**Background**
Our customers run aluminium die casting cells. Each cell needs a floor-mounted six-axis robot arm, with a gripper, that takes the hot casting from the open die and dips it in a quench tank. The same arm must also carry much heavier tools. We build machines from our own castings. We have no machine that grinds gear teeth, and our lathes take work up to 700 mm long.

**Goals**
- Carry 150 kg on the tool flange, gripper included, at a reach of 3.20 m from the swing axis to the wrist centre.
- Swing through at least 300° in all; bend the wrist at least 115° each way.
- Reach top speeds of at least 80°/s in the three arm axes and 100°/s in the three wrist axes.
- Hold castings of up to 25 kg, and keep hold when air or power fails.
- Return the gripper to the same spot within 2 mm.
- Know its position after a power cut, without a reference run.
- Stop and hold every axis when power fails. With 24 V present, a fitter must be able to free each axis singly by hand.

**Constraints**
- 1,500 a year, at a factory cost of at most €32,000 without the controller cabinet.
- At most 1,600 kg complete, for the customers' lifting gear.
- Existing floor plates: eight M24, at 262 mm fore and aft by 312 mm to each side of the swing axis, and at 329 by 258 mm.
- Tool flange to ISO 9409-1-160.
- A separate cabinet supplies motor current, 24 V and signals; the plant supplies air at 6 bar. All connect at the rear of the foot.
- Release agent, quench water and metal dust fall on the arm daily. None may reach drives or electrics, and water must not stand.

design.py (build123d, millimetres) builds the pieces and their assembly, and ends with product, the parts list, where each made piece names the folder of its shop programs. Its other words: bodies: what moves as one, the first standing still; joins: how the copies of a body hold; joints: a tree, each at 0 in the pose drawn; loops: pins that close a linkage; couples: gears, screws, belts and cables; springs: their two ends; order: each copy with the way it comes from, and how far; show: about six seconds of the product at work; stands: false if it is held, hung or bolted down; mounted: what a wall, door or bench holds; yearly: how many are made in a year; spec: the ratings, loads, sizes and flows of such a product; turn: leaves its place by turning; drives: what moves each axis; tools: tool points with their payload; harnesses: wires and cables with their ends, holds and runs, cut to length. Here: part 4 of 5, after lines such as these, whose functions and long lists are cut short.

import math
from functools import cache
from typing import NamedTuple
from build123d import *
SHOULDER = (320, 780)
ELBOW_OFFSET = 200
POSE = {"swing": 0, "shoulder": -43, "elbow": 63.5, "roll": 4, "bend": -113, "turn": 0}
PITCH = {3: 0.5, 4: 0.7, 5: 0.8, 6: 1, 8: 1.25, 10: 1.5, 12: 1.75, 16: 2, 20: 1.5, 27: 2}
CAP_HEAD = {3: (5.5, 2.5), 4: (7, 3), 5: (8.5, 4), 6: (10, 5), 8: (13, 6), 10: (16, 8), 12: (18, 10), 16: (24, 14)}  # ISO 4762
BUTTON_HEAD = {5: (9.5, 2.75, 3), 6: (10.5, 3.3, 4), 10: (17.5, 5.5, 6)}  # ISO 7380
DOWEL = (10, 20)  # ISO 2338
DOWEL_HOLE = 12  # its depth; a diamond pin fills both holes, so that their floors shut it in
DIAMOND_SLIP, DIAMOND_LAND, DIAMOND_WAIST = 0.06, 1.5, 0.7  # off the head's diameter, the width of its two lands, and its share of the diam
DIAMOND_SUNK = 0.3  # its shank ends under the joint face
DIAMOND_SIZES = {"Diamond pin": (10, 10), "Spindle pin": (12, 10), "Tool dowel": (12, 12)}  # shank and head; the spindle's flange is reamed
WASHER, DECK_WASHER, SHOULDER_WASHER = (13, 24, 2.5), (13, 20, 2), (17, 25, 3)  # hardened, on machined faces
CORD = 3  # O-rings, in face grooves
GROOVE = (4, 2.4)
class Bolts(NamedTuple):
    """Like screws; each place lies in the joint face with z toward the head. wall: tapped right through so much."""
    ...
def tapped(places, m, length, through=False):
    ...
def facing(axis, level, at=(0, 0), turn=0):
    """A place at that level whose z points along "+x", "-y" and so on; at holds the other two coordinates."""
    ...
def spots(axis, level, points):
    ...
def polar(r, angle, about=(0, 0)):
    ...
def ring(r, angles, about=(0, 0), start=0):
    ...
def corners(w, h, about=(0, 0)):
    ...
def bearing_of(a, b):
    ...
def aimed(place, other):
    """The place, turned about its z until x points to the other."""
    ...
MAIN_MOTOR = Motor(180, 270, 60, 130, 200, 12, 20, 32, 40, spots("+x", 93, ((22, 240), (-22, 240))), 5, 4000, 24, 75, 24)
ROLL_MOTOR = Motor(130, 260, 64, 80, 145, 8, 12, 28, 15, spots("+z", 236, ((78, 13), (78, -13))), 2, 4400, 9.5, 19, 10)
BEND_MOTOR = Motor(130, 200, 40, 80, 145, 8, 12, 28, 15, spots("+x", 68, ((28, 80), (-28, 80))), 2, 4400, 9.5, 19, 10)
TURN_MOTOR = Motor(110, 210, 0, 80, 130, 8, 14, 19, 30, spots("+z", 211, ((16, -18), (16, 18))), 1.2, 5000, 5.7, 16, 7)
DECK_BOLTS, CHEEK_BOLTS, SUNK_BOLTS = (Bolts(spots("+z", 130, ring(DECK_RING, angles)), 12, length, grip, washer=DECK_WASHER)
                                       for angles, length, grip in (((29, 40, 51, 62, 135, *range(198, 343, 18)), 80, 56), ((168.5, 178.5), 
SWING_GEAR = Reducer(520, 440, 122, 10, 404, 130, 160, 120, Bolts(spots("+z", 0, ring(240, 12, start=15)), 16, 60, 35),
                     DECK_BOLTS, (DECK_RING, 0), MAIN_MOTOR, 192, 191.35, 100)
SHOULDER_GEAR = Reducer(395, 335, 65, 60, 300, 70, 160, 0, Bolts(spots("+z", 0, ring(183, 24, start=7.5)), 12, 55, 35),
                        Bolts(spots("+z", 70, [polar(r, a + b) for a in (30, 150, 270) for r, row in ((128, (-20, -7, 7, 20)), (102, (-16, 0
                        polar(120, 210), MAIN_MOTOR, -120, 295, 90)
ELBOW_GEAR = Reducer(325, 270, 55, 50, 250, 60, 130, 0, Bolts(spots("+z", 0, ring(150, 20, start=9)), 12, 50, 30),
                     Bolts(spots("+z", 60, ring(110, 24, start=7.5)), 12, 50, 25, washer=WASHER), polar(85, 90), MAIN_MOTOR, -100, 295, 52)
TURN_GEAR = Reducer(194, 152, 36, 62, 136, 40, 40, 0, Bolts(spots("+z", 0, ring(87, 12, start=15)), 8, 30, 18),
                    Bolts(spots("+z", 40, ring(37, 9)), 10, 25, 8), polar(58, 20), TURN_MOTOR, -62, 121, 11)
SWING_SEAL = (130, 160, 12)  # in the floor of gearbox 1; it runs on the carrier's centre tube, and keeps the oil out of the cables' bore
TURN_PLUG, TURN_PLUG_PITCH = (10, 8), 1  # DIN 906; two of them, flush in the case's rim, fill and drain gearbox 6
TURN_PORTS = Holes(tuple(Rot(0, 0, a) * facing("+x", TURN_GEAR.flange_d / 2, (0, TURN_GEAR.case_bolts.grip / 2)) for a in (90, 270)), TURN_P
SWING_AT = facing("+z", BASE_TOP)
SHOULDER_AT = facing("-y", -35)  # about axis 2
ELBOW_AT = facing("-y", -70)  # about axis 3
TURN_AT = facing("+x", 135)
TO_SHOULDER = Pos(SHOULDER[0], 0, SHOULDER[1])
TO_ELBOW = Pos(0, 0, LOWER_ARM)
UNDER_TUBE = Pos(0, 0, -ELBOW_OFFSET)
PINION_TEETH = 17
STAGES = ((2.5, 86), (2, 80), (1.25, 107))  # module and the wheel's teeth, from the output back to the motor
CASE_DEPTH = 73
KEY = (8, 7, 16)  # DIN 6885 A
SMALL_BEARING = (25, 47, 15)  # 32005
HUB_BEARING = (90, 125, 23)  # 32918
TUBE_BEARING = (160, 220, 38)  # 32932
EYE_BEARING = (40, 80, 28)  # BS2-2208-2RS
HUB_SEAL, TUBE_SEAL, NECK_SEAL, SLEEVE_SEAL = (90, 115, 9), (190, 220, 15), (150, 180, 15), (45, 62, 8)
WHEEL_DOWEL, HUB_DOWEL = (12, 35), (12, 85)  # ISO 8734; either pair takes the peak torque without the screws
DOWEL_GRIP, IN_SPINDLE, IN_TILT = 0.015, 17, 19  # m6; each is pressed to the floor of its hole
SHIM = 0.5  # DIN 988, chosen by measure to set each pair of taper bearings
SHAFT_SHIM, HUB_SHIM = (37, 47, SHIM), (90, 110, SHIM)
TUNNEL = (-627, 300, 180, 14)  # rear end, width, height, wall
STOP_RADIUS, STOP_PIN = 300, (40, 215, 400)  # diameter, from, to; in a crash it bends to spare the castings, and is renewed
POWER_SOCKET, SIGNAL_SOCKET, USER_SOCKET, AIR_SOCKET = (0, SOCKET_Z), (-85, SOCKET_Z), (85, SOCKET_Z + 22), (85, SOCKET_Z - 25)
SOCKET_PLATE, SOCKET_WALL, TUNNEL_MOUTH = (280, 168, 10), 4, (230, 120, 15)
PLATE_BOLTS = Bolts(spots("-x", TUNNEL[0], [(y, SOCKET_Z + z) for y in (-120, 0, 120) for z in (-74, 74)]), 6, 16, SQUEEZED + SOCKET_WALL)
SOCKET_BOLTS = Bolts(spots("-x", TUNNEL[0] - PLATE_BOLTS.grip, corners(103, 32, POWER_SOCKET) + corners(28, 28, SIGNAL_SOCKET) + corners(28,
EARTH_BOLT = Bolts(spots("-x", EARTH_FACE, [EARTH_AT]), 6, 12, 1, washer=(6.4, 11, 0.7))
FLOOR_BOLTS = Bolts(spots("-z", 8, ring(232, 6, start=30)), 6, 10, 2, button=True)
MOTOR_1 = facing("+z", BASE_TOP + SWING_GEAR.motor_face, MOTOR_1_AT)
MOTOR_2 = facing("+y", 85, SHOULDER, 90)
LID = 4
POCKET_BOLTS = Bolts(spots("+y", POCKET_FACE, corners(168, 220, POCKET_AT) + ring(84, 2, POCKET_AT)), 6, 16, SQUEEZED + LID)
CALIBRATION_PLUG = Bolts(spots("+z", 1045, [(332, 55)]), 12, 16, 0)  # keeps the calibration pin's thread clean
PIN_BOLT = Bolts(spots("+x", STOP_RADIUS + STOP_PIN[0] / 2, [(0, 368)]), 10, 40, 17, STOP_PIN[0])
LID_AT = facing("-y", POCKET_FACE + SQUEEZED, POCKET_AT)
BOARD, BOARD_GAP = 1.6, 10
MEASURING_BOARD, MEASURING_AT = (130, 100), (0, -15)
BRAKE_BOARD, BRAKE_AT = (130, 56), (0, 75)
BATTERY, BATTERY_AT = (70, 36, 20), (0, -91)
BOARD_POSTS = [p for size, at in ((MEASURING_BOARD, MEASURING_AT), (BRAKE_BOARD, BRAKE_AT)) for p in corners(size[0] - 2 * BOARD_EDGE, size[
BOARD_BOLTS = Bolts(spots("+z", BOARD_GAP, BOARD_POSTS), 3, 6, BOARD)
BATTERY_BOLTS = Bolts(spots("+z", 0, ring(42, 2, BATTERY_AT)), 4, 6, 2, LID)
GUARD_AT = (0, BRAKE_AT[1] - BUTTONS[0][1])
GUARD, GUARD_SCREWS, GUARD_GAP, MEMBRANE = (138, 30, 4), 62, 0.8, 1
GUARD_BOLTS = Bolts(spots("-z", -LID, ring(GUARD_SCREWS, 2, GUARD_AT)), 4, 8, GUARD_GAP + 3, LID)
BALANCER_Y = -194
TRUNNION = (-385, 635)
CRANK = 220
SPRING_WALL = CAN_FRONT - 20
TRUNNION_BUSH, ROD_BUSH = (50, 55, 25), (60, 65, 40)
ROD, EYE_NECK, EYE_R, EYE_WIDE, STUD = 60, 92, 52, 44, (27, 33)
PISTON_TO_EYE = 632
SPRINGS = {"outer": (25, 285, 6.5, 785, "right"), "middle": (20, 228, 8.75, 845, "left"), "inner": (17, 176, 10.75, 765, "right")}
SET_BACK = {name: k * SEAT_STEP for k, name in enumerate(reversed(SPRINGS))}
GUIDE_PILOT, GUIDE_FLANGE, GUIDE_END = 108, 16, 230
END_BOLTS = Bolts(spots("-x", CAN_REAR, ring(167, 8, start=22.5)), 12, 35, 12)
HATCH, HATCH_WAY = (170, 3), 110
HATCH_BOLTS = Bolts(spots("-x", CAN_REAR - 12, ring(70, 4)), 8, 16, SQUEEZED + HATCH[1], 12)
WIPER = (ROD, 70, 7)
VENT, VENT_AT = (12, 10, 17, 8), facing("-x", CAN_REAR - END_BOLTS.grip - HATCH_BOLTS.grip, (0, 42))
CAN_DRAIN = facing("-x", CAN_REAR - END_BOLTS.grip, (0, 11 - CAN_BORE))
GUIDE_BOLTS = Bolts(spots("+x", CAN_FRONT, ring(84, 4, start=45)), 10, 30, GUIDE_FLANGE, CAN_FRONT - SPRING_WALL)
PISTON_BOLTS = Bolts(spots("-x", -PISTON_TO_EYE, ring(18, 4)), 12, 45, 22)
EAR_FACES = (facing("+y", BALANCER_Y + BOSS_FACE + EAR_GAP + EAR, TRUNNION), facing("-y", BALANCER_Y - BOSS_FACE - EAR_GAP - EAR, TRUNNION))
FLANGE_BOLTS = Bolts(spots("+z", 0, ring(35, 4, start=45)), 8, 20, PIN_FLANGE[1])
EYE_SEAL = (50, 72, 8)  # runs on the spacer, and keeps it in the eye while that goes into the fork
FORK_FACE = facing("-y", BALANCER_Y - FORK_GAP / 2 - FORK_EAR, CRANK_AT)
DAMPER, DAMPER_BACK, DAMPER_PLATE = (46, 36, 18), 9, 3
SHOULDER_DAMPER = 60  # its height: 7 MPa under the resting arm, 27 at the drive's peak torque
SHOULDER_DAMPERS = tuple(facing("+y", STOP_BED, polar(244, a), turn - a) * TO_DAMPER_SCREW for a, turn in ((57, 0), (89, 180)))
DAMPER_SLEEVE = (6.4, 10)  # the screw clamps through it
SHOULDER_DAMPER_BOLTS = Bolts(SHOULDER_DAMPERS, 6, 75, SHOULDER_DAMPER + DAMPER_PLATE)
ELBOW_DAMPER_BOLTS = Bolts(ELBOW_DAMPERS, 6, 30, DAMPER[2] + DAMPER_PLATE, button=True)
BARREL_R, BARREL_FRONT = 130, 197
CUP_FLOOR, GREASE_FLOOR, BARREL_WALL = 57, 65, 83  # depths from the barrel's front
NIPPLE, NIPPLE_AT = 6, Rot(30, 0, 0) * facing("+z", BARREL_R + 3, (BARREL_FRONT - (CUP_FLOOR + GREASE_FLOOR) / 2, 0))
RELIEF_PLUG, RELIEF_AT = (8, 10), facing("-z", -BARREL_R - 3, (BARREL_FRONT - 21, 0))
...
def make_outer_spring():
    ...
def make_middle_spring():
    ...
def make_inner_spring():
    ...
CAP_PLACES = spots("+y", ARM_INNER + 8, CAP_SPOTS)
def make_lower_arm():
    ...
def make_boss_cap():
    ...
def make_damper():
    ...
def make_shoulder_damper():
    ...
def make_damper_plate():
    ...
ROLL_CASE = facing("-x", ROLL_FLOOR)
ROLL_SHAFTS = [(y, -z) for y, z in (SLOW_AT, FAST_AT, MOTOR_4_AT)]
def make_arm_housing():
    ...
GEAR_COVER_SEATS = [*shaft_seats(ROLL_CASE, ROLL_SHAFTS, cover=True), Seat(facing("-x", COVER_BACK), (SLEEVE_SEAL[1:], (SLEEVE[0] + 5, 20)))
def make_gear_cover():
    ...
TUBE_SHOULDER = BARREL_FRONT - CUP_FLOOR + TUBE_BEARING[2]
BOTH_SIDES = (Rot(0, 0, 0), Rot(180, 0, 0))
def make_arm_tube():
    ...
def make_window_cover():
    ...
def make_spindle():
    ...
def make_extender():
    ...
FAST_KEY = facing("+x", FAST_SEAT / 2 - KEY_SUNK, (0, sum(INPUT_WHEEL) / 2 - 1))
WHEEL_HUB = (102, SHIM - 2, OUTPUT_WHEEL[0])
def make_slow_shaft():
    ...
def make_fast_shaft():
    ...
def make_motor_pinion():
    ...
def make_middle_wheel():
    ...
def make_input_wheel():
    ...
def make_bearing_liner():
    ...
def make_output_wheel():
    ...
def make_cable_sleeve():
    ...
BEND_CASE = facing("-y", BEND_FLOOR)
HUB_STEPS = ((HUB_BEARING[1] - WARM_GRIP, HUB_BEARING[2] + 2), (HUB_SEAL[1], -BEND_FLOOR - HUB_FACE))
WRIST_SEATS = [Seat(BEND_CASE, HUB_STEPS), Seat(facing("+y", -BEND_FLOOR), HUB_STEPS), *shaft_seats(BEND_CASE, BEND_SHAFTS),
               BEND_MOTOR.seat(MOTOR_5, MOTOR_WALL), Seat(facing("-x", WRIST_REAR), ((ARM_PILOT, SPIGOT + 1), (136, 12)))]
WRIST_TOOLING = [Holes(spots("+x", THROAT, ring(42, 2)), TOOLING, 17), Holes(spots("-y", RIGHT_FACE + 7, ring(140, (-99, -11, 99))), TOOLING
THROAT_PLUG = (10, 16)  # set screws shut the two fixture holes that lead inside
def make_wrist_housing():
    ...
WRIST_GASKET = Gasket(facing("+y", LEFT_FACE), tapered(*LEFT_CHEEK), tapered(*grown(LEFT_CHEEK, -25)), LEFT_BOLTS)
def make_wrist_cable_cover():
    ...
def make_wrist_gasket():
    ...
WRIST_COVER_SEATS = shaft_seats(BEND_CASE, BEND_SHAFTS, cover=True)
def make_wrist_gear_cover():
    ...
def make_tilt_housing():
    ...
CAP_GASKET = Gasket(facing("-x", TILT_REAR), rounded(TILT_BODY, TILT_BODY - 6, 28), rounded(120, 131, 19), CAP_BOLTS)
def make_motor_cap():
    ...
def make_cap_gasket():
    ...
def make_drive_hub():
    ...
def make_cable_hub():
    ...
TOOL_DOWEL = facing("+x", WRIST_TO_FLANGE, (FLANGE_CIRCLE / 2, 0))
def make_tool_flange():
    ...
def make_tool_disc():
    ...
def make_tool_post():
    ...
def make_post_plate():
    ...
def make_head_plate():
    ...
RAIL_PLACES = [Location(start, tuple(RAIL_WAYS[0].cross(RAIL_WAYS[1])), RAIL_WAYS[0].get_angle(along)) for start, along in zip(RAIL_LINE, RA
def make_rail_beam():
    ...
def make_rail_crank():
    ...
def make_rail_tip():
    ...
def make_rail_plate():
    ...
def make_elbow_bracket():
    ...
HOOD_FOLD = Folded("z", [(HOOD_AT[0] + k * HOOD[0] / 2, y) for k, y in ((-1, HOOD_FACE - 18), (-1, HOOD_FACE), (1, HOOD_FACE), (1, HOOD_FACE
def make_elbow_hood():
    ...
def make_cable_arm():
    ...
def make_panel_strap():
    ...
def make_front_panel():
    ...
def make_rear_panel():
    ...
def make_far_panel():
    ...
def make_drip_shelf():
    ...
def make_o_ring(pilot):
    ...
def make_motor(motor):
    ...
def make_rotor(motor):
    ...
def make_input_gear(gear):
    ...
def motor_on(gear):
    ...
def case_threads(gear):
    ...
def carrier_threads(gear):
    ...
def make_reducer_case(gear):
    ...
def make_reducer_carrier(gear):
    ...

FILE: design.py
def raceway(size, gap):
    d, outside, wide = size
    return (d / 2 + (outside - d) * 0.33 + gap, 0), (d / 2 + (outside - d) * 0.42 + gap, wide * 0.77)


@cache
def make_cup(size):
    with BuildPart() as cup:
        turned("z", [*raceway(size, 0.03), (size[1] / 2, size[2] * 0.77), (size[1] / 2, 0, 0.6)])
    return cup.part


@cache
def make_cone(size):
    d, outside, wide = size
    (r0, z0), (r1, z1) = raceway(size, 0)
    with BuildPart() as cone:
        turned("z", [(d / 2, 0), (d / 2 + 2, 0), (r0 + (r1 - r0) / 10, z1 / 10), (r1, z1), (d / 2 + (outside - d) * 0.2, wide), (d / 2, wide, 0.6)])
    return cone.part


def make_eye_outer_ring():
    d, outside, wide = EYE_BEARING
    with BuildPart() as outer:
        slab("z", disc(outside), -wide / 2, wide / 2)
        Sphere(outside / 2 - 5.97, mode=CUT)
    return outer.part


def make_eye_inner_ring():
    d, outside, wide = EYE_BEARING
    with BuildPart() as inner:
        slab("z", disc(outside) - disc(d), -wide / 2, wide / 2)
        Sphere(outside / 2 - 6, mode=Mode.INTERSECT)
    return inner.part


@cache
def make_lip_seal(size):
    r, outside, wide = size[0] / 2, size[1] / 2, size[2]
    with BuildPart() as seal:
        turned("z", [(r + 1, 0), (outside, 0), (outside, wide), (outside - 2, wide), (outside - 2, 2), (r + 3, 2), (r + 2.5, wide - 1), (r - 0.1, wide - 2)])
    return seal.part


@cache
def make_screw(m, length, button=False):
    with BuildPart() as screw:
        shank = [(0, -length), (m / 2 - 0.5, -length), (m / 2, 0.5 - length), (m / 2, 0)]
        if button:
            d, high, key = BUTTON_HEAD[m]
            turned("z", [*shank, (d / 2, 0), (d / 2, high * 0.15), (d * 0.45, high * 0.4), (d * 0.21, high), (0, high)])
        else:
            (d, key), high = CAP_HEAD[m], m
            turned("z", [*shank, (d / 2, 0), (d / 2, high * 0.9), (d / 2 - high * 0.09, high), (0, high)])
        slab("z", hexagon(key), high * 0.45, high, CUT)
    return screw.part


@cache
def make_set_screw(m, length):
    with BuildPart() as screw:
        turned("z", section(stepped((m, -length, 0), lead=0.6)))
        slab("z", hexagon(m / 2), -length * 0.39, 0, CUT)
    return screw.part


@cache
def make_washer(size):
    return tube(*size)


@cache
def make_dowel(d, length=DOWEL[1], grip=0):
    with BuildPart() as pin:
        turned("z", section(stepped((d + grip, 0, length), lead=0.3 if grip else d / 10)))
    return pin.part

@cache
def make_diamond_pin(shank, d):
    """The shank lies under z = 0; the head bears on two lands along y, and is relieved along x."""
    half, land, waist = DOWEL_HOLE, DIAMOND_LAND / 2, DIAMOND_WAIST * d / 2
    with BuildPart() as pin:
        turned("z", section(stepped((shank + DOWEL_GRIP, -half, -DIAMOND_SUNK), (d - DIAMOND_SLIP, -DIAMOND_SUNK, half))))
        for k in (1, -1):
            slab("z", outline([(k * land, d / 2), (k * waist, 0), (k * land, -d / 2), (k * d, -d / 2), (k * d, d / 2)]), -DIAMOND_SUNK, half, CUT)
    return pin.part


def make_grommet(bundle):
    hole, length, flange, high = GROMMET
    with BuildPart() as grommet:
        turned("z", section(stepped((hole + 3, -length, 0), (flange, 0, high), lead=1.5), stepped((bundle, -length, high), lead=-1.5)))
    return grommet.part


def make_hub_grommet():
    hole, length, flange, high = HUB_GROMMET
    with BuildPart() as grommet:
        turned("z", section(stepped((hole + 2, -length, 0), (flange, 0, high), lead=1.5)))
        for lead in HUB_LEADS:
            turned("z", section(stepped((CLIP_SIZES["Wrist clip"], -length, high), lead=-2)), lead, CUT)
    return grommet.part


def make_wiper():
    r, outside, wide = WIPER[0] / 2, WIPER[1] / 2, WIPER[2]
    with BuildPart() as wiper:
        turned("z", [(r + 1, 0), (outside, 0), (outside, wide), (r + 3, wide), (r + 1, wide + 3), (r - 0.1, wide + 3), (r + 1, wide - 2)])
    return wiper.part


def make_vent():
    m, length, head, high = VENT
    with BuildPart() as vent:
        turned("z", section(stepped((m, -length, 0), (head - 1, 0, high))))
        slab("z", hexagon(head), 0, high / 2)
    return vent.part


GREASE_NIPPLE_D = 6  # thread, major diameter
GREASE_NIPPLE_DEEP = 5.5  # length of the thread
GREASE_NIPPLE_AF = 7  # hexagon, across flats
GREASE_NIPPLE_BODY = 3  # height of the hexagon
GREASE_NIPPLE_ANGLE = 0  # the head's lean from the thread's axis
GREASE_NIPPLE_Z = 3  # height at which the head's axis leaves the thread's
GREASE_NIPPLE_OUT = 0  # along the head's axis to its foot
GREASE_NIPPLE_HEAD = 6.5  # diameter of the head's bead, which the coupler grips


def make_grease_nipple_nipple():
    lean = math.radians(GREASE_NIPPLE_ANGLE)
    along = (math.sin(lean), 0, math.cos(lean))
    with BuildPart() as nipple:
        Cylinder(GREASE_NIPPLE_D / 2, GREASE_NIPPLE_DEEP, align=(Align.CENTER, Align.CENTER, Align.MAX))
        chamfer(nipple.edges().group_by(Axis.Z)[0], 0.6)
        with BuildSketch():
            RegularPolygon(GREASE_NIPPLE_AF / 2, 6, major_radius=False, rotation=30)  # a flat faces +x
        extrude(amount=GREASE_NIPPLE_BODY)
        with BuildSketch(Plane(origin=(0, 0, GREASE_NIPPLE_Z), x_dir=(along[2], 0, -along[0]), z_dir=(0, -1, 0))):  # half the head
            f = GREASE_NIPPLE_OUT
            Polygon((0, 0), (3, 0), (3, f), (2.45, f + 1.4), (2.45, f + 2.8), (GREASE_NIPPLE_HEAD / 2, f + 3.8), (GREASE_NIPPLE_HEAD / 2, f + 4.9), (1.6, f + 7.5), (0, f + 7.5), align=None)
        revolve(axis=Axis((0, 0, GREASE_NIPPLE_Z), along))
        with Locations(Plane(origin=(0, 0, GREASE_NIPPLE_Z), x_dir=(along[2], 0, -along[0]), z_dir=along).offset(GREASE_NIPPLE_OUT + 7.5)):
            Cylinder(1, 1, mode=Mode.SUBTRACT)
            with Locations((0, 0, -0.9)):
                Sphere(0.9)  # the ball that closes it
        with Locations((0, 0, -GREASE_NIPPLE_DEEP)):
            Cylinder(1.25, GREASE_NIPPLE_DEEP + GREASE_NIPPLE_Z, align=(Align.CENTER, Align.CENTER, Align.MIN), mode=Mode.SUBTRACT)
    return nipple.part


@cache
def make_key():
    with BuildPart() as key:
        slab("z", oblong(KEY[0], KEY[2], KEY[0] / 2), 0, KEY[1])
    return key.part


@cache
def make_oil_plug():
    m, length, collar, high = PLUG
    with BuildPart() as plug:
        turned("z", section(stepped((m, -length, 0), (collar, 0, high))))
        slab("z", hexagon(10), high - 7.5, high, CUT)
    return plug.part


@cache
def make_standoff(m, length, stud):
    with BuildPart() as post:
        slab("z", hexagon(CAP_HEAD[m][0]), 0, length)
        slab("z", disc(m), -stud, 0)
        slab("z", disc(m), length - 2 * m, length, CUT)
    return post.part


@cache
def make_clip(d):
    r = d / 2 + CLIP_BAND
    with BuildPart() as clip:
        slab("y", [disc(2 * r), patch(0, r + 14, -r, CLIP_TAB - r)], -CLIP_WIDE / 2, CLIP_WIDE / 2)
        slab("y", disc(d), -CLIP_WIDE, CLIP_WIDE, CUT)
        slab("z", disc(6.4, (r + 7, 0)), -r, 0, CUT)
    return clip.part


def make_battery():
    with BuildPart() as pack:
        slab("z", oblong(*BATTERY[:2], 6, BATTERY_AT), 0, BATTERY[2], edge=3)
        slab("z", oblong(96, 16, 4, BATTERY_AT), 0, BATTERY_BOLTS.grip)
        drill(BATTERY_BOLTS.clear())
    return pack.part


def make_power_socket():
    with BuildPart() as socket:
        slab("z", oblong(113, 43, 3), 0, SOCKET_BOLTS.grip)
        slab("z", oblong(92, 43, 5), 0, 29)
        slab("z", oblong(82, 36, 2), -15, 0)
        slab("z", oblong(84, 35, 3), 12, 29, CUT)
        slab("z", [disc(2.5, (10 * i - 30, 8 * k - 12)) for i in range(7) for k in range(4)], 12, 24)
        slab("z", [disc(4.5, p) for p in corners(103, 32)], 0, SOCKET_BOLTS.grip, CUT)
    return socket.part


@cache
def make_round_socket():
    with BuildPart() as socket:
        slab("z", oblong(37, 37, 4), 0, SOCKET_BOLTS.grip)
        turned("z", section(stepped((26, -15, 6), (23, 6, 22))))
        slab("z", disc(19), 8, 22, CUT)
        slab("z", [disc(4.5, p) for p in corners(28, 28)], 0, SOCKET_BOLTS.grip, CUT)
    return socket.part


def make_bulkhead(m, wall, inside, outside):
    """A feed-through for a wall that lies on z = 0; its nut goes on from above."""
    with BuildPart() as fitting:
        slab("z", hexagon(m + 4), -5, 0)
        turned("z", section(stepped((m - 4, -inside, 0), (m, 0, wall + 12), (m - 4, wall + 12, outside))))
    return fitting.part


def make_panel_nut(m):
    with BuildPart() as nut:
        slab("z", hexagon(m + 4) - disc(m), 0, 4)
    return nut.part


def make_air_coupling():
    with BuildPart() as coupling:
        turned("x", section(stepped((18, -40, -20), (28, -20, 20), (18, 20, 40))), (0, 24))
    return coupling.part


VALVE_Y = RAIL_FACE - VALVE[1] / 2
VALVE_PORTS = (facing("-x", VALVE_AT[0] - VALVE[0] / 2 - 10, (VALVE_Y, VALVE_AT[1])), facing("+x", VALVE_AT[0] + VALVE[0] / 2 + 10, RAIL_LINE[0][1:]),
               facing("+y", RAIL_FACE + 10, (VALVE_AT[0] + 20, VALVE_AT[1] + 15), 90))  # supply, twin outlet, coil


def make_valve():
    with BuildPart() as valve:
        slab("y", oblong(VALVE[0], VALVE[2], 3, VALVE_AT), RAIL_FACE - VALVE[1], RAIL_FACE)
        bosses(VALVE_PORTS, 18, 11)
        drill(VALVE_BOLTS.tapped())
    return valve.part


GRIPPER_AT = facing("-y", GRIPPER_FACE, HEAD_AT)
GRIPPER_THREADS = GRIPPER_BOLTS.moved(GRIPPER_AT.inverse()).tapped()


def jaw_guide(play=0):
    top = GRIPPER[2]
    return outline([(k * (u + play), top + v) for k in (1, -1) for u, v in ((28, -30 - play), (28, -14 + play), (18, -14 + play), (18, 1))[::k]])


def make_gripper():
    with BuildPart() as case:
        slab("z", oblong(*GRIPPER[:2], 8), 0, GRIPPER[2])
        for k in (1, -1):
            slab("y", jaw_guide(0.05), k * (JAW_AT - 25 - JAW_STROKE), k * (JAW_AT + 25), CUT)
        slab("z", disc(AIR_BOSS[0], (AIR_INLET - HEAD_AT[0], 0)), -AIR_BOSS[1], 0)  # twin air port
        drill(GRIPPER_THREADS)
    return case.part


@cache
def make_jaw():
    with BuildPart() as jaw:
        slab("y", jaw_guide(), JAW_AT - 25, JAW_AT + 25)
        slab("x", outline([(JAW_AT + y, GRIPPER[2] + z) for y, z in ((25, 0.5), (25, 70), (0, 130), (-25, 130), (-25, 0.5))]), -45, 45)
        slab("x", [outline(ring(2.5, 4, (JAW_AT - 25, GRIPPER[2] + z))) for z in range(70, 125, 6)], -45, 45, CUT)  # serrations
    return jaw.part


BASE = Rot(0, 0, 180)
FRAME = BASE * Rot(0, 0, POSE["swing"])
ARM = FRAME * TO_SHOULDER * Rot(0, POSE["shoulder"], 0)
HOUSING = ARM * TO_ELBOW * Rot(0, POSE["elbow"], 0) * Pos(0, 0, ELBOW_OFFSET)
TUBE = HOUSING * Rot(POSE["roll"], 0, 0)
WRIST = TUBE * TO_WRIST
TILT = WRIST * Rot(0, POSE["bend"], 0)
FLANGE = TILT * Rot(POSE["turn"], 0, 0)
LINKS = {"base": BASE, "frame": FRAME, "lower arm": ARM, "arm housing": HOUSING, "tube": TUBE, "wrist": WRIST}
BODY_OF = {link: "forearm" if link in ("tube", "wrist") else link for link in LINKS}

EYE_AT = polar(CRANK, bearing_of(SHOULDER, TRUNNION) - POSE["shoulder"], SHOULDER)
DRAWN_OUT = math.dist(TRUNNION, EYE_AT)
CAN = FRAME * Pos(TRUNNION[0], BALANCER_Y, TRUNNION[1]) * Rot(0, -bearing_of(TRUNNION, EYE_AT), 0)
EYE = CAN * Pos(DRAWN_OUT, 0, 0)
SPRING_FITTED = SPRING_WALL - DRAWN_OUT + PISTON_TO_EYE

CASES = (BASE * SWING_AT, FRAME * TO_SHOULDER * SHOULDER_AT, HOUSING * UNDER_TUBE * ELBOW_AT, TILT * TURN_AT)
CARRIERS = (FRAME * SWING_AT, ARM * SHOULDER_AT, ARM * TO_ELBOW * ELBOW_AT, FLANGE * TURN_AT)
MOTORS = (FRAME * MOTOR_1, FRAME * MOTOR_2, HOUSING * MOTOR_3, HOUSING * MOTOR_4, WRIST * MOTOR_5, CASES[3] * motor_on(TURN_GEAR))
REDUCERS = {"Swing": SWING_GEAR, "Shoulder": SHOULDER_GEAR, "Elbow": ELBOW_GEAR, "Turn": TURN_GEAR}
BOARDS = FRAME * LID_AT
IN_GROOVE = Pos(0, 0, GROOVE[1] / 2)
OVER = Rot(180, 0, 0)


def train(case, centres, turn):
    """The places of output wheel, slow shaft, fast shaft and motor pinion, each turned so that its teeth mesh with the one before."""
    places, last = [case * Rot(0, 0, turn)], (0, 0)
    for centre, (module, count) in zip(centres, STAGES):
        line = bearing_of(last, centre)
        turn = line + 180 - (0.5 - (line - turn) * count / 360) * 360 / PINION_TEETH
        places.append(case * Pos(*centre) * Rot(0, 0, turn))
        last = centre
    return places


TRAINS = (train(HOUSING * ROLL_CASE, ROLL_SHAFTS, -POSE["roll"]), train(WRIST * BEND_CASE, BEND_SHAFTS, -POSE["bend"]))
SMALL_BEARINGS = [shaft * end for t in TRAINS for end in (Pos(0, 0, -SMALL_BEARING[2]), Pos(0, 0, CASE_DEPTH + SMALL_BEARING[2]) * OVER) for shaft in t[1:3]]
LINERS = [link * seat.place * Pos(0, 0, -shim) for link, seats, shim in ((HOUSING, GEAR_COVER_SEATS[:2], SHIM), (WRIST, WRIST_SEATS[2:4], 0), (WRIST, WRIST_COVER_SEATS, SHIM)) for seat in seats]
HUB_MOUTHS = (HOUSING * ROLL_CASE, WRIST * BEND_CASE, WRIST * WRIST_SEATS[1].place)
DOWELS = [HOUSING * CASE_DOWELS[1], WRIST * RIGHT_DOWELS[1]]  # of each gear cover's two pins, the round one stands next to the countershafts
DIAMOND_PINS = [*(aimed(c * g.dowels()[0] * OVER, c) for c, g in zip(CARRIERS, REDUCERS.values())), HOUSING * aimed(*CASE_DOWELS), WRIST * aimed(*RIGHT_DOWELS),
                *(aimed(TUBE * p * OVER, TUBE) for p in ARM_DOWELS)]
DAMPERS = ELBOW_DAMPER_BOLTS.moved(ARM).places + WRIST_DAMPER_BOLTS.moved(TILT).places
DAMPER_PLATES = [*(p * Pos(0, 0, DAMPER[2]) for p in DAMPERS), *SHOULDER_DAMPER_BOLTS.moved(ARM).heads(-DAMPER_PLATE)]
OIL_PLUGS = [link * p for link, places in zip((FRAME, HOUSING, HOUSING, WRIST), PLUGS.values()) for p in places]
STANDOFFS = [*(FRAME * p for p in FAR_POSTS), *(HOUSING * p for p in BRACKET_POSTS)]
SOCKET_FACE = TUNNEL[0] - PLATE_BOLTS.grip
AIR_PORT = BASE * facing("-x", SOCKET_FACE + SOCKET_WALL, AIR_SOCKET)

# Each set of screws: its pattern, and the places and bodies that it stands on
SCREWS = {
    "Base screw": (SWING_GEAR.case_bolts, (CASES[0], "base")),
    "Connector plate screw": (PLATE_BOLTS, (BASE, "base")),
    "Earth screw": (EARTH_BOLT, (BASE, "base")),
    "Socket screw": (SOCKET_BOLTS, (BASE, "base")),
    "Bottom cover screw": (FLOOR_BOLTS, (BASE, "base")),
    "Frame screw": (DECK_BOLTS, (CARRIERS[0], "frame")),
    "Cheek screw": (CHEEK_BOLTS, (CARRIERS[0], "frame")),
    "Sunk screw": (SUNK_BOLTS, (CARRIERS[0], "frame")),
    "Calibration screw": (CALIBRATION_PLUG, (FRAME, "frame")),
    "Stop pin screw": (PIN_BOLT, (FRAME, "frame")),
    "Shoulder case screw": (SHOULDER_GEAR.case_bolts, (CASES[1], "frame")),
    "Main motor screw": (MAIN_MOTOR.bolts(), (MOTORS[0], "frame"), (MOTORS[1], "frame"), (MOTORS[2], "arm housing")),
    "Lid screw": (POCKET_BOLTS, (FRAME, "frame")),
    "Board screw": (BOARD_BOLTS, (BOARDS, "frame")),
    "Battery screw": (BATTERY_BOLTS, (BOARDS, "frame")),
    "Guard screw": (GUARD_BOLTS, (BOARDS, "frame")),
    "Pin screw": (FLANGE_BOLTS, (FRAME * EAR_FACES[0], "frame"), (FRAME * EAR_FACES[1], "frame"), (ARM * FORK_FACE, "lower arm")),
    "Strap screw": (STRAP_BOLTS, (FRAME, "frame")),
    "Panel screw": (FRONT_PANEL_BOLTS._replace(places=FRONT_PANEL_BOLTS.places + REAR_PANEL_BOLTS.places), (FRAME, "frame")),
    "Far panel screw": (FAR_BOLTS, (FRAME, "frame")),
    "Shelf screw": (SHELF_BOLTS, (FRAME, "frame")),
    "End plate screw": (END_BOLTS, (CAN, "can")),
    "Hatch screw": (HATCH_BOLTS, (CAN, "can")),
    "Guide screw": (GUIDE_BOLTS, (CAN, "can")),
    "Piston screw": (PISTON_BOLTS, (EYE, "rod")),
    "Shoulder screw": (SHOULDER_GEAR.out_bolts, (CARRIERS[1], "lower arm")),
    "Elbow screw": (ELBOW_GEAR.out_bolts, (CARRIERS[2], "lower arm")),
    "Shoulder damper screw": (SHOULDER_DAMPER_BOLTS, (ARM, "lower arm")),
    "Damper screw": (ELBOW_DAMPER_BOLTS, (ARM, "lower arm")),
    "Elbow case screw": (ELBOW_GEAR.case_bolts, (CASES[2], "arm housing")),
    "Wrist motor screw": (ROLL_MOTOR.bolts(), (MOTORS[3], "arm housing"), (MOTORS[4], "forearm")),
    "Gear cover screw": (CASE_BOLTS, (HOUSING, "arm housing")),
    "Rail screw": (RAIL_BOLTS, (HOUSING, "arm housing")),
    "Spare screw": (SPARE_BOLTS, (HOUSING, "arm housing")),
    "Valve screw": (VALVE_BOLTS, (HOUSING, "arm housing")),
    "Cable arm screw": (CABLE_ARM_BOLTS, (HOUSING, "arm housing")),
    "Bracket screw": (BOX_BOLTS[0], (HOUSING, "arm housing")),
    "Hood screw": (BOX_BOLTS[1], (HOUSING, "arm housing")),
    "Roll wheel screw": (ROLL_WHEEL_BOLTS, (TUBE, "forearm")),
    "Spindle screw": (SPINDLE_BOLTS, (TUBE, "forearm")),
    "Window screw": (WINDOW_BOLTS, *((TUBE * side, "forearm") for side in BOTH_SIDES)),
    "Extender screw": (TUBE_BOLTS, (TUBE, "forearm")),
    "Wrist screw": (WRIST_BOLTS, (TUBE, "forearm")),
    "Cable cover screw": (LEFT_BOLTS, (WRIST, "forearm")),
    "Wrist cover screw": (RIGHT_BOLTS, (WRIST, "forearm")),
    "Wrist damper screw": (WRIST_DAMPER_BOLTS, (TILT, "tilt")),
    "Lug screw": (LUG_BOLT, (TILT, "tilt")),
    "Bend wheel screw": (BEND_WHEEL_BOLTS, (TILT, "tilt")),
    "Hub screw": (HUB_BOLTS, (TILT, "tilt")),
    "Motor cap screw": (CAP_BOLTS, (TILT, "tilt")),
    "Turn motor screw": (TURN_MOTOR.bolts(), (MOTORS[5], "tilt")),
    "Turn case screw": (TURN_GEAR.case_bolts, (CASES[3], "tilt")),
    "Flange screw": (TURN_GEAR.out_bolts, (CARRIERS[3], "flange")),
    "Tool screw": (TOOL_BOLTS, (FLANGE, "flange")),
    "Gripper screw": (GRIPPER_BOLTS, (FLANGE, "flange")),
    "Post plate screw": (POST_PLATE_BOLTS, (FLANGE, "flange")),
    "Hose clamp screw": (CLAMP_BOLTS, *((FLANGE * p, "flange") for p in HOSE_CLAMPS), (HOUSING * COUPLING_AT, "arm housing")),
    "Clip screw": (Bolts((Pos(),), 6, 12, CLIP_TAB), *((LINKS[link] * c.foot(), BODY_OF[link]) for link in CLIPS for c in CLIPS[link])),
}


def screw_places(name):
    bolts, *where = SCREWS[name]
    return [(place * head, body) for place, body in where for head in bolts.heads(bolts.packing())]


def screws(name):
    bolts = SCREWS[name][0]
    return [place * make_screw(bolts.m, bolts.length, bolts.button) for place, body in screw_places(name)]


def washers(name):
    bolts = SCREWS[name][0]
    return [place * Pos(0, 0, -bolts.packing()) * make_washer(bolts.washer) for place, body in screw_places(name)]


def clips(name):
    return [LINKS[link] * c.place() * make_clip(CLIP_SIZES[name]) for link in CLIPS for c in CLIPS[link] if c.name == name]


@cache
def make_hose_clamp():
    with BuildPart() as clamp:
        slab("z", oblong(30, 60, 6), 0, CLAMP_BOLTS.grip)
        slab("x", disc(28, (0, 24)), -15, 15, CUT)
        drill(CLAMP_BOLTS.clear())
    return clamp.part


if __name__ == "__main__":
    pin, liner, cap, window = make_trunnion_pin(), make_bearing_liner(), make_boss_cap(), make_window_cover()
    damper, shoulder_damper, damper_plate = make_damper(), make_shoulder_damper(), make_damper_plate()
    wheels = make_output_wheel(), make_middle_wheel(), make_input_wheel()
    shafts = make_slow_shaft(), make_fast_shaft(), make_motor_pinion()
    assembly = Compound(children=[
        BASE * make_base(),  # Base-1
        BASE * make_bottom_cover(),  # Bottom cover-1
        BASE * make_connector_plate(),  # Connector plate-1
        BASE * PLATE_GASKET.seated() * make_plate_gasket(),  # Plate gasket-1
        BASE * facing("-x", SOCKET_FACE, POWER_SOCKET) * make_power_socket(),  # Power socket-1
        *[BASE * p * make_round_socket() for p in spots("-x", SOCKET_FACE, (SIGNAL_SOCKET, USER_SOCKET))],  # Signal socket
        AIR_PORT * make_bulkhead(20, SOCKET_WALL, 24, 30),  # Air inlet-1
        AIR_PORT * Pos(0, 0, SOCKET_WALL) * make_panel_nut(20),  # Air inlet nut-1
        FRAME * make_frame(),  # Frame-1
        FRAME * make_cable_guide(),  # Cable guide-1
        FRAME * Pos(STOP_RADIUS, 0, 0) * make_stop_pin(),  # Stop pin-1
        BOARDS * make_board_lid(),  # Board lid-1
        FRAME * LID_GASKET.seated() * make_lid_gasket(),  # Lid gasket-1
        BOARDS * Pos(*GUARD_AT, -LID - (MEMBRANE + GUARD_GAP) / 2) * make_button_membrane(),  # Button membrane-1
        BOARDS * make_button_guard(),  # Button guard-1
        BOARDS * Pos(*MEASURING_AT, BOARD_GAP) * make_measuring_board(),  # Measuring board-1
        BOARDS * Pos(*BRAKE_AT, BOARD_GAP + BOARD) * OVER * make_brake_board(),  # Brake board-1
        BOARDS * make_battery(),  # Battery-1
        *[BOARDS * Pos(*p) * make_standoff(3, BOARD_GAP, LID) for p in BOARD_POSTS],  # Board standoff
        CAN * make_balancer_can(),  # Balancer can-1
        CAN * make_end_plate(),  # End plate-1
        CAN * make_end_hatch(),  # End hatch-1
        CAN * HATCH_GASKET.seated() * make_hatch_gasket(),  # Hatch gasket-1
        CAN * VENT_AT * make_vent(),  # Vent-1
        CAN * VENT_AT * OVER * Pos(0, 0, HATCH[1]) * make_panel_nut(VENT[0]),  # Vent nut-1
        CAN * CAN_DRAIN * make_oil_plug(),  # Drain plug-1
        CAN * make_rod_guide(),  # Rod guide-1
        *[CAN * facing("+x", x) * tube(*ROD_BUSH) for x in (GUIDE_END, FRONT_BUSH)],  # Rod bush
        CAN * facing("+x", WIPER_FLOOR) * make_wiper(),  # Rod wiper-1
        *[CAN * seat.place * OVER * tube(*TRUNNION_BUSH) for seat in CAN_SEATS],  # Trunnion bush
        *[FRAME * face * pin for face in EAR_FACES],  # Trunnion pin
        CAN * facing("-x", SPRING_WALL - SET_BACK["outer"]) * make_outer_spring(),  # Outer spring-1
        CAN * facing("-x", SPRING_WALL - SET_BACK["middle"]) * make_middle_spring(),  # Middle spring-1
        CAN * facing("-x", SPRING_WALL - SET_BACK["inner"]) * make_inner_spring(),  # Inner spring-1
        EYE * make_piston(),  # Piston-1
        EYE * make_piston_rod(),  # Piston rod-1
        EYE * make_rod_eye(),  # Rod eye-1
        EYE * facing("-y", 0) * make_eye_outer_ring(),  # Eye outer ring-1
        EYE * facing("-y", 0) * make_eye_inner_ring(),  # Eye inner ring-1
        EYE * facing("+y", EYE_BEARING[2] / 2) * make_eye_spacer(),  # Eye spacer-1
        EYE * facing("-y", EYE_WIDE / 2) * make_lip_seal(EYE_SEAL),  # Eye seal-1
        EYE * Pos(EYE_LOCK.places[0].position.X, 0, STUD[0] / 2 + EYE_LOCK_SCREW[1]) * make_set_screw(*EYE_LOCK_SCREW),  # Eye set screw-1
        ARM * FORK_FACE * make_eye_shaft(),  # Eye shaft-1
        ARM * make_lower_arm(),  # Lower arm-1
        *[ARM * p * cap for p in CAP_PLACES],  # Boss cap
        *[p * damper for p in DAMPERS],  # Damper
        *[p * tube(*DAMPER_SLEEVE, DAMPER[2]) for p in DAMPERS],  # Damper sleeve
        *[ARM * p * shoulder_damper for p in SHOULDER_DAMPERS],  # Shoulder damper
        *[ARM * p * tube(*DAMPER_SLEEVE, SHOULDER_DAMPER) for p in SHOULDER_DAMPERS],  # Shoulder damper sleeve
        *[p * damper_plate for p in DAMPER_PLATES],  # Damper plate
        HOUSING * make_arm_housing(),  # Arm housing-1
        HOUSING * make_gear_cover(),  # Gear cover-1
        TUBE * make_arm_tube(),  # Arm tube-1
        TUBE * make_spindle(),  # Spindle-1
        *[TUBE * side * window for side in BOTH_SIDES],  # Window cover
        TUBE * make_extender(),  # Extender-1

        WRIST * make_wrist_housing(),  # Wrist housing-1
        WRIST * make_wrist_cable_cover(),  # Wrist cable cover-1
        WRIST * WRIST_GASKET.seated() * make_wrist_gasket(),  # Wrist gasket-1
        *[WRIST * p * make_set_screw(*THROAT_PLUG) for p in WRIST_TOOLING[0].places],  # Throat plug
        WRIST * make_wrist_gear_cover(),  # Wrist gear cover-1
        TILT * make_tilt_housing(),  # Tilt housing-1
        TILT * make_motor_cap(),  # Motor cap-1
        TILT * CAP_GASKET.seated() * make_cap_gasket(),  # Cap gasket-1
        TILT * make_drive_hub(),  # Drive hub-1
        TILT * make_cable_hub(),  # Cable hub-1
        FLANGE * make_tool_flange(),  # Tool flange-1
        *[t[0] * wheels[0] for t in TRAINS],  # Output wheel
        *[t[1] * wheels[1] for t in TRAINS],  # Middle wheel
        *[t[2] * wheels[2] for t in TRAINS],  # Input wheel
        *[t[1] * shafts[0] for t in TRAINS],  # Slow shaft
        *[t[2] * shafts[1] for t in TRAINS],  # Fast shaft
        *[t[3] * shafts[2] for t in TRAINS],  # Motor pinion
        *[t[2] * FAST_KEY * make_key() for t in TRAINS],  # Key
        *[TUBE * p * Pos(0, 0, -IN_SPINDLE) * make_dowel(*WHEEL_DOWEL, DOWEL_GRIP) for p in ROLL_PINS],  # Roll dowel
        *[aimed(TUBE * p, TUBE) * make_diamond_pin(*DIAMOND_SIZES["Spindle pin"]) for p in SPINDLE_PINS],  # Spindle pin
        *[TILT * p * Pos(0, 0, -IN_TILT) * make_dowel(*HUB_DOWEL, DOWEL_GRIP) for p in BEND_PINS],  # Bend dowel
        *[p * liner for p in LINERS],  # Bearing liner
        TRAINS[0][0] * make_cable_sleeve(),  # Cable sleeve-1
        *[p * make_cup(SMALL_BEARING) for p in SMALL_BEARINGS],  # Shaft bearing cup
        *[p * make_cone(SMALL_BEARING) for p in SMALL_BEARINGS],  # Shaft bearing cone
        *[shaft * Pos(0, 0, CASE_DEPTH + SMALL_BEARING[2]) * tube(*SHAFT_SHIM) for t in TRAINS for shaft in t[1:3]],  # Shaft shim
        *[t[0] * Pos(0, 0, WHEEL_HUB[1] - SHIM) * tube(*HUB_SHIM) for t in TRAINS],  # Hub shim
        *[p * Pos(0, 0, -HUB_STEPS[0][1]) * make_cup(HUB_BEARING) for p in HUB_MOUTHS],  # Hub bearing cup
        *[p * Pos(0, 0, -HUB_STEPS[0][1]) * make_cone(HUB_BEARING) for p in HUB_MOUTHS],  # Hub bearing cone
        HOUSING * facing("+x", TUBE_SHOULDER - TUBE_BEARING[2]) * make_cup(TUBE_BEARING),  # Tube bearing cup-1
        TUBE * facing("+x", TUBE_SHOULDER - TUBE_BEARING[2]) * make_cone(TUBE_BEARING),  # Tube bearing cone-1
        *[p * Pos(0, 0, 1 - HUB_STEPS[1][1]) * make_lip_seal(HUB_SEAL) for p in HUB_MOUTHS],  # Hub seal
        HOUSING * facing("-x", BARREL_FRONT) * make_lip_seal(TUBE_SEAL),  # Tube seal-1
        HOUSING * facing("+x", BARREL_FRONT - GREASE_FLOOR - NECK_SEAL[2]) * make_lip_seal(NECK_SEAL),  # Neck seal-1
        HOUSING * NIPPLE_AT * make_grease_nipple_nipple(),  # Grease nipple-1
        HOUSING * RELIEF_AT * make_set_screw(*RELIEF_PLUG),  # Relief plug-1
        HOUSING * facing("+x", COVER_BACK) * make_lip_seal(SLEEVE_SEAL),  # Sleeve seal-1
        CASES[0] * make_reducer_case(SWING_GEAR),  # Swing case-1
        CARRIERS[0] * make_reducer_carrier(SWING_GEAR),  # Swing carrier-1
        MOTORS[0] * make_input_gear(SWING_GEAR),  # Swing input gear-1
        CASES[0] * Pos(0, 0, -SWING_GEAR.back) * make_lip_seal(SWING_SEAL),  # Swing seal-1
        CASES[1] * make_reducer_case(SHOULDER_GEAR),  # Shoulder case-1
        CARRIERS[1] * make_reducer_carrier(SHOULDER_GEAR),  # Shoulder carrier-1
        MOTORS[1] * make_input_gear(SHOULDER_GEAR),  # Shoulder input gear-1
        CASES[2] * make_reducer_case(ELBOW_GEAR),  # Elbow case-1
        CARRIERS[2] * make_reducer_carrier(ELBOW_GEAR),  # Elbow carrier-1
        MOTORS[2] * make_input_gear(ELBOW_GEAR),  # Elbow input gear-1
        CASES[3] * make_reducer_case(TURN_GEAR),  # Turn case-1
        CARRIERS[3] * make_reducer_carrier(TURN_GEAR),  # Turn carrier-1
        MOTORS[5] * make_input_gear(TURN_GEAR),  # Turn input gear-1
        *[CASES[3] * p * make_set_screw(*TURN_PLUG) for p in TURN_PORTS.places],  # Turn plug
        *[p * make_motor(MAIN_MOTOR) for p in MOTORS[:3]],  # Main motor
        *[p * make_rotor(MAIN_MOTOR) for p in MOTORS[:3]],  # Main rotor
        MOTORS[3] * make_motor(ROLL_MOTOR),  # Roll motor-1
        MOTORS[3] * make_rotor(ROLL_MOTOR),  # Roll rotor-1
        MOTORS[4] * make_motor(BEND_MOTOR),  # Bend motor-1
        MOTORS[4] * make_rotor(BEND_MOTOR),  # Bend rotor-1
        MOTORS[5] * make_motor(TURN_MOTOR),  # Turn motor-1
        MOTORS[5] * make_rotor(TURN_MOTOR),  # Turn rotor-1
        *[p * IN_GROOVE * make_o_ring(MAIN_MOTOR.pilot) for p in MOTORS[:3]],  # Main motor O ring
        *[p * IN_GROOVE * make_o_ring(ROLL_MOTOR.pilot) for p in MOTORS[3:]],  # Wrist motor O ring
        CASES[0] * IN_GROOVE * make_o_ring(SWING_GEAR.body_d),  # Swing O ring-1
        CASES[1] * IN_GROOVE * make_o_ring(SHOULDER_GEAR.body_d),  # Shoulder O ring-1
        CASES[2] * IN_GROOVE * make_o_ring(ELBOW_GEAR.body_d),  # Elbow O ring-1
        CASES[3] * IN_GROOVE * make_o_ring(TURN_GEAR.body_d),  # Turn O ring-1
        *[p * Pos(0, 0, -DOWEL[1] / 2) * make_dowel(DOWEL[0]) for p in DOWELS],  # Dowel
        *[p * make_diamond_pin(*DIAMOND_SIZES["Diamond pin"]) for p in DIAMOND_PINS],  # Diamond pin
        aimed(FLANGE * TOOL_DOWEL, FLANGE) * make_diamond_pin(*DIAMOND_SIZES["Tool dowel"]),  # Tool dowel-1
        *[p * make_oil_plug() for p in OIL_PLUGS],  # Oil plug
        *[LINKS[link] * p * make_oil_plug() for link in ACCESS for p in ACCESS[link]],  # Access plug
        FRAME * BOARD_GROMMET * make_grommet(23),  # Board grommet-1
        TUBE * ARM_GROMMET * make_grommet(16),  # Arm grommet-1
        TILT * HUB_GROMMET_AT * make_hub_grommet(),  # Hub grommet-1
        *clips("Base clip"),  # Base clip
        *clips("Motor clip"),  # Motor clip
        *clips("Arm clip"),  # Arm clip
        *clips("Conduit clip"),  # Conduit clip
        *clips("Tube clip"),  # Tube clip
        *clips("Wrist clip"),  # Wrist clip
        FLANGE * make_tool_disc(),  # Tool disc-1
        FLANGE * make_tool_post(),  # Tool post-1
        FLANGE * make_post_plate(),  # Post plate-1
        FLANGE * make_head_plate(),  # Head plate-1
        FLANGE * GRIPPER_AT * make_gripper(),  # Gripper-1
        *[FLANGE * GRIPPER_AT * Rot(0, 0, a) * make_jaw() for a in (0, 180)],  # Jaw
        *[p * make_hose_clamp() for p, body in SCREWS["Hose clamp screw"][1:]],  # Hose clamp
        HOUSING * COUPLING_AT * make_air_coupling(),  # Air coupling-1
        HOUSING * FEED_THROUGH * make_bulkhead(16, HOOD_FOLD.t, 18, 24),  # Feed-through-1
        HOUSING * FEED_THROUGH * Pos(0, 0, HOOD_FOLD.t) * make_panel_nut(16),  # Feed-through nut-1
        HOUSING * make_valve(),  # Valve-1
        HOUSING * make_cable_arm(),  # Cable arm-1
        HOUSING * make_rail_plate(),  # Rail plate-1
        HOUSING * RAIL_PLACES[0] * make_rail_beam(),  # Rail beam-1
        HOUSING * RAIL_PLACES[1] * make_rail_crank(),  # Rail crank-1
        HOUSING * RAIL_PLACES[2] * make_rail_tip(),  # Rail tip-1
        HOUSING * make_elbow_bracket(),  # Elbow bracket-1
        HOUSING * make_elbow_hood(),  # Elbow hood-1
        *[p * make_standoff(10, STANDOFF, 14) for p in STANDOFFS],  # Standoff
        *[HOUSING * p * make_standoff(6, STANDOFF, BRACKET) for p in HOOD_POSTS],  # Hood standoff
        FRAME * make_panel_strap(),  # Panel strap-1
        FRAME * make_front_panel(),  # Front panel-1
        FRAME * make_rear_panel(),  # Rear panel-1
        FRAME * make_far_panel(),  # Far panel-1
        FRAME * make_drip_shelf(),  # Drip shelf-1
        *screws("Base screw"),  # Base screw
        *screws("Connector plate screw"),  # Connector plate screw
        *screws("Earth screw"),  # Earth screw
        *screws("Socket screw"),  # Socket screw
        *screws("Bottom cover screw"),  # Bottom cover screw
        *screws("Frame screw"),  # Frame screw
        *screws("Cheek screw"),  # Cheek screw
        *screws("Sunk screw"),  # Sunk screw
        *screws("Calibration screw"),  # Calibration screw
        *screws("Stop pin screw"),  # Stop pin screw
        *screws("Shoulder case screw"),  # Shoulder case screw
        *screws("Main motor screw"),  # Main motor screw
        *screws("Lid screw"),  # Lid screw
        *screws("Board screw"),  # Board screw
        *screws("Battery screw"),  # Battery screw
        *screws("Guard screw"),  # Guard screw
        *screws("Pin screw"),  # Pin screw
        *screws("Strap screw"),  # Strap screw
        *screws("Panel screw"),  # Panel screw
        *screws("Far panel screw"),  # Far panel screw
        *screws("Shelf screw"),  # Shelf screw
        *screws("End plate screw"),  # End plate screw
        *screws("Hatch screw"),  # Hatch screw
        *screws("Guide screw"),  # Guide screw
        *screws("Piston screw"),  # Piston screw
        *screws("Shoulder screw"),  # Shoulder screw
        *screws("Elbow screw"),  # Elbow screw
        *screws("Shoulder damper screw"),  # Shoulder damper screw
        *screws("Damper screw"),  # Damper screw
        *screws("Elbow case screw"),  # Elbow case screw
        *screws("Wrist motor screw"),  # Wrist motor screw
        *screws("Gear cover screw"),  # Gear cover screw
        *screws("Rail screw"),  # Rail screw
        *screws("Spare screw"),  # Spare screw
        *screws("Valve screw"),  # Valve screw
        *screws("Cable arm screw"),  # Cable arm screw
        *screws("Bracket screw"),  # Bracket screw
        *screws("Hood screw"),  # Hood screw
        *screws("Roll wheel screw"),  # Roll wheel screw
        *screws("Spindle screw"),  # Spindle screw
        *screws("Window screw"),  # Window screw
        *screws("Extender screw"),  # Extender screw
        *screws("Wrist screw"),  # Wrist screw
        *screws("Cable cover screw"),  # Cable cover screw
        *screws("Wrist cover screw"),  # Wrist cover screw
        *screws("Wrist damper screw"),  # Wrist damper screw
        *screws("Lug screw"),  # Lug screw
        *screws("Bend wheel screw"),  # Bend wheel screw
        *screws("Hub screw"),  # Hub screw
        *screws("Motor cap screw"),  # Motor cap screw
        *screws("Turn motor screw"),  # Turn motor screw
        *screws("Turn case screw"),  # Turn case screw
        *screws("Flange screw"),  # Flange screw
        *screws("Tool screw"),  # Tool screw
        *screws("Gripper screw"),  # Gripper screw
        *screws("Post plate screw"),  # Post plate screw
        *screws("Hose clamp screw"),  # Hose clamp screw
        *screws("Clip screw"),  # Clip screw
        *washers("Frame screw"),  # Frame washer
        *washers("Cheek screw"),  # Cheek washer
        *washers("Sunk screw"),  # Sunk washer
        *washers("Shoulder screw"),  # Shoulder washer
        *washers("Elbow screw"),  # Elbow washer
        *washers("Extender screw"),  # Extender washer
        *washers("Wrist screw"),  # Wrist washer
        *washers("Earth screw"),  # Earth washer
    ])


# ================================================================ the product
WHITE = "#d6d2bd paint"
IRON, LIGHT_ALLOY, GEAR_STEEL, SHAFT_STEEL, PLATE, SHEET, STAINLESS = "ductile iron", "aluminium A356", "case-hardening steel 16MnCr5", "alloy steel 42CrMo4", "mild steel S235", "steel DC01", "stainless steel 304"
MADE = {
    (IRON, WHITE): ("Base", "Frame", "Lower arm", "Arm housing", "Arm tube", "Tilt housing", "Balancer can", "Rod eye"),
    ("cast iron", WHITE): ("Rod guide",),
    (IRON, "blackened steel"): ("Piston",),
    (LIGHT_ALLOY, WHITE): ("Gear cover", "Extender", "Wrist housing", "Wrist cable cover", "Wrist gear cover", "Motor cap"),
    (GEAR_STEEL, "ground steel"): ("Output wheel", "Middle wheel", "Input wheel", "Slow shaft", "Fast shaft", "Motor pinion"),
    (SHAFT_STEEL, "steel"): ("Spindle", "Drive hub", "Cable hub", "Bearing liner"),
    (SHAFT_STEEL, "chrome"): ("Piston rod",),
    (SHAFT_STEEL, WHITE): ("Trunnion pin", "Eye shaft", "Stop pin"),
    (SHAFT_STEEL, "nickel"): ("Tool flange",),
    (STAINLESS, "stainless steel"): ("Cable sleeve", "Eye spacer"),
    (STAINLESS, "#86837c steel"): ("Front panel", "Rear panel", "Far panel", "Drip shelf"),
    (PLATE, WHITE): ("End plate",),
    (PLATE, "zinc steel"): ("Panel strap", "Rail plate", "Rail beam", "Rail crank", "Rail tip"),
    (PLATE, "dark grey paint"): ("Tool disc", "Tool post", "Post plate", "Head plate", "Elbow bracket", "Cable arm"),
    (SHEET, WHITE): ("Bottom cover", "Connector plate", "Board lid", "Button guard", "End hatch", "Damper plate"),
    (SHEET, "zinc steel"): ("Elbow hood",),
    ("acetal (POM)", "black plastic"): ("Cable guide",),
    ("acetal (POM)", "#2c3238 plastic"): ("Window cover",),
    ("TPE", "#d6d2bd plastic"): ("Boss cap",),
    ("rubber NBR", "#d6d2bd plastic"): ("Damper", "Shoulder damper"),
    ("rubber NBR", "black rubber"): ("Lid gasket", "Plate gasket", "Wrist gasket", "Cap gasket", "Hatch gasket", "Button membrane"),
    ("FR4", "green"): ("Measuring board", "Brake board"),
}


def at(place, *point):
    return [round(v, 3) for v in (place * Pos(*point)).position]


def way(place, *direction):
    return [round(v, 6) for v in (place * Pos(*(direction or (0, 0, 1)))).position - place.position]


def copies(name, *numbers):
    return [f"{name}-{k}" for k in numbers]


def washer_of(screw):
    return screw.replace("screw", "washer")


def threads(*sets):
    return [{"male": False, "d": h.d, "pitch": PITCH[h.d], "from": at(p), "to": at(p, 0, 0, -h.thread)} for h in sets for p in h.places]


def male(d, length, pitch):
    return [{"male": True, "d": d, "pitch": pitch, "from": [0, 0, 0], "to": [0, 0, -length]}]


def bought(name, material, finish, grams, **more):
    return {"bought": name, "material": material, "finish": finish, "grams": round(grams, 1), **more}


def standoff(m, length, stud, grams):
    return bought(f"hexagon standoff M{m} x {length}, male-female, steel", "steel", "zinc steel", grams,
                  threads=male(m, stud, PITCH[m]) + threads(tapped([Pos(0, 0, length)], m, 2 * m)))


def bulkhead(name, m, wall, grams):
    return bought(name, "brass", "nickel", grams, threads=[{"male": True, "d": m, "pitch": 1.5, "from": [0, 0, wall], "to": [0, 0, wall + 12]}])


def panel_nut(m):
    return bought(f"counter nut M{m}x1.5", "brass", "nickel", m / 3.5, threads=[{"male": False, "d": m, "pitch": 1.5, "from": [0, 0, 0], "to": [0, 0, 4]}])


pieces = {name: {"folder": name.lower().replace(" ", "_"), "material": material, "finish": finish} for (material, finish), names in MADE.items() for name in names}
for name in SPRINGS:
    pieces[f"{name.title()} spring"] = {"folder": f"{name}_spring", "material": "spring steel", "finish": "blackened steel"}
pieces["Piston rod"]["threads"] = [{"male": True, "d": STUD[0], "pitch": PITCH[STUD[0]], "from": [RELIEF[1] - EYE_NECK, 0, 0], "to": [STUD[1] - EYE_NECK, 0, 0]}]
pieces["Rod eye"]["threads"] = threads(EYE_THREAD, EYE_LOCK)
for name, (bolts, *where) in SCREWS.items():  # cap screws are 12.9, and all but the earth screw go in with a thread locker that also seals them
    pieces[name] = {"bought": f"{'ISO7380' if bolts.button else 'ISO4762'} M{bolts.m}x{bolts.length}"}
    if bolts.washer:
        pieces[washer_of(name)] = {"bought": "ISO7089 M12"} if bolts.washer == WASHER else bought("narrow washer {} x {} x {}, hardened steel 300 HV".format(*bolts.washer), "steel", "blackened steel", 3 if bolts.m == 12 else 6)
for name, motor in {"Main": MAIN_MOTOR, "Roll": ROLL_MOTOR, "Bend": BEND_MOTOR, "Turn": TURN_MOTOR}.items():
    unit = f"AC servo motor {motor.side} x {motor.length}, 400 V, {motor.rated} N m, {motor.kw} kW from 2000 to {motor.top_rpm} rpm, with 24 V brake, resolver and thermistor"
    pieces[f"{name} motor"] = bought(unit, "aluminium", WHITE, motor.kg * 750)
    pieces[f"{name} rotor"] = bought(unit, "steel", "steel", motor.kg * 250)
for name, gear in REDUCERS.items():
    unit = f"{'hollow ' if gear.bore else ''}cycloidal reducer {gear.flange_d} mm, ratio {gear.ratio}, with main bearings and lip seal"
    pieces[f"{name} case"] = bought(unit, "steel", WHITE, gear.kg * 390, threads=threads(*case_threads(gear)))
    pieces[f"{name} carrier"] = bought(unit, "steel", "steel", gear.kg * 604, threads=threads(*carrier_threads(gear)))
    pieces[f"{name} input gear"] = bought(unit, "steel", "ground steel", 650 if gear.motor is MAIN_MOTOR else 200)
    pieces[f"{name} O ring"] = {"bought": f"ORING {gear.body_d + 4}x{CORD}"}
pieces["Turn case"]["threads"] += [port | {"pitch": TURN_PLUG_PITCH} for port in threads(TURN_PORTS)]
for name, number, size, grams in (("Shaft", 32005, SMALL_BEARING, 110), ("Hub", 32918, HUB_BEARING, 830), ("Tube", 32932, TUBE_BEARING, 4200)):
    unit = "taper roller bearing {}, {} x {} x {}".format(number, *size)
    pieces[f"{name} bearing cup"] = bought(unit, "bearing steel 100Cr6", "ground steel", grams / 3)
    pieces[f"{name} bearing cone"] = bought(unit, "bearing steel 100Cr6", "ground steel", grams * 2 / 3)
for name, size, grams in (("Hub", HUB_SEAL, 60), ("Tube", TUBE_SEAL, 220), ("Neck", NECK_SEAL, 180), ("Sleeve", SLEEVE_SEAL, 25), ("Eye", EYE_SEAL, 35), ("Swing", SWING_SEAL, 130)):
    pieces[f"{name} seal"] = bought("rotary shaft seal {} x {} x {}, type A, FKM".format(*size), "rubber FKM", "black rubber", grams)
for (name, (shank, d)), grams in zip(DIAMOND_SIZES.items(), (11, 14, 16)):
    pieces[name] = bought(f"diamond locating pin {shank} x {2 * DOWEL_HOLE}, shank m6, head {d - DIAMOND_SLIP:g}, hardened", "bearing steel 100Cr6", "ground steel", grams)
for name, d in CLIP_SIZES.items():
    pieces[name] = bought(f"cushioned cable clamp {d} mm, band 15 wide, rubber-lined steel, M6", "zinc steel", "zinc steel", 6 + d / 2)
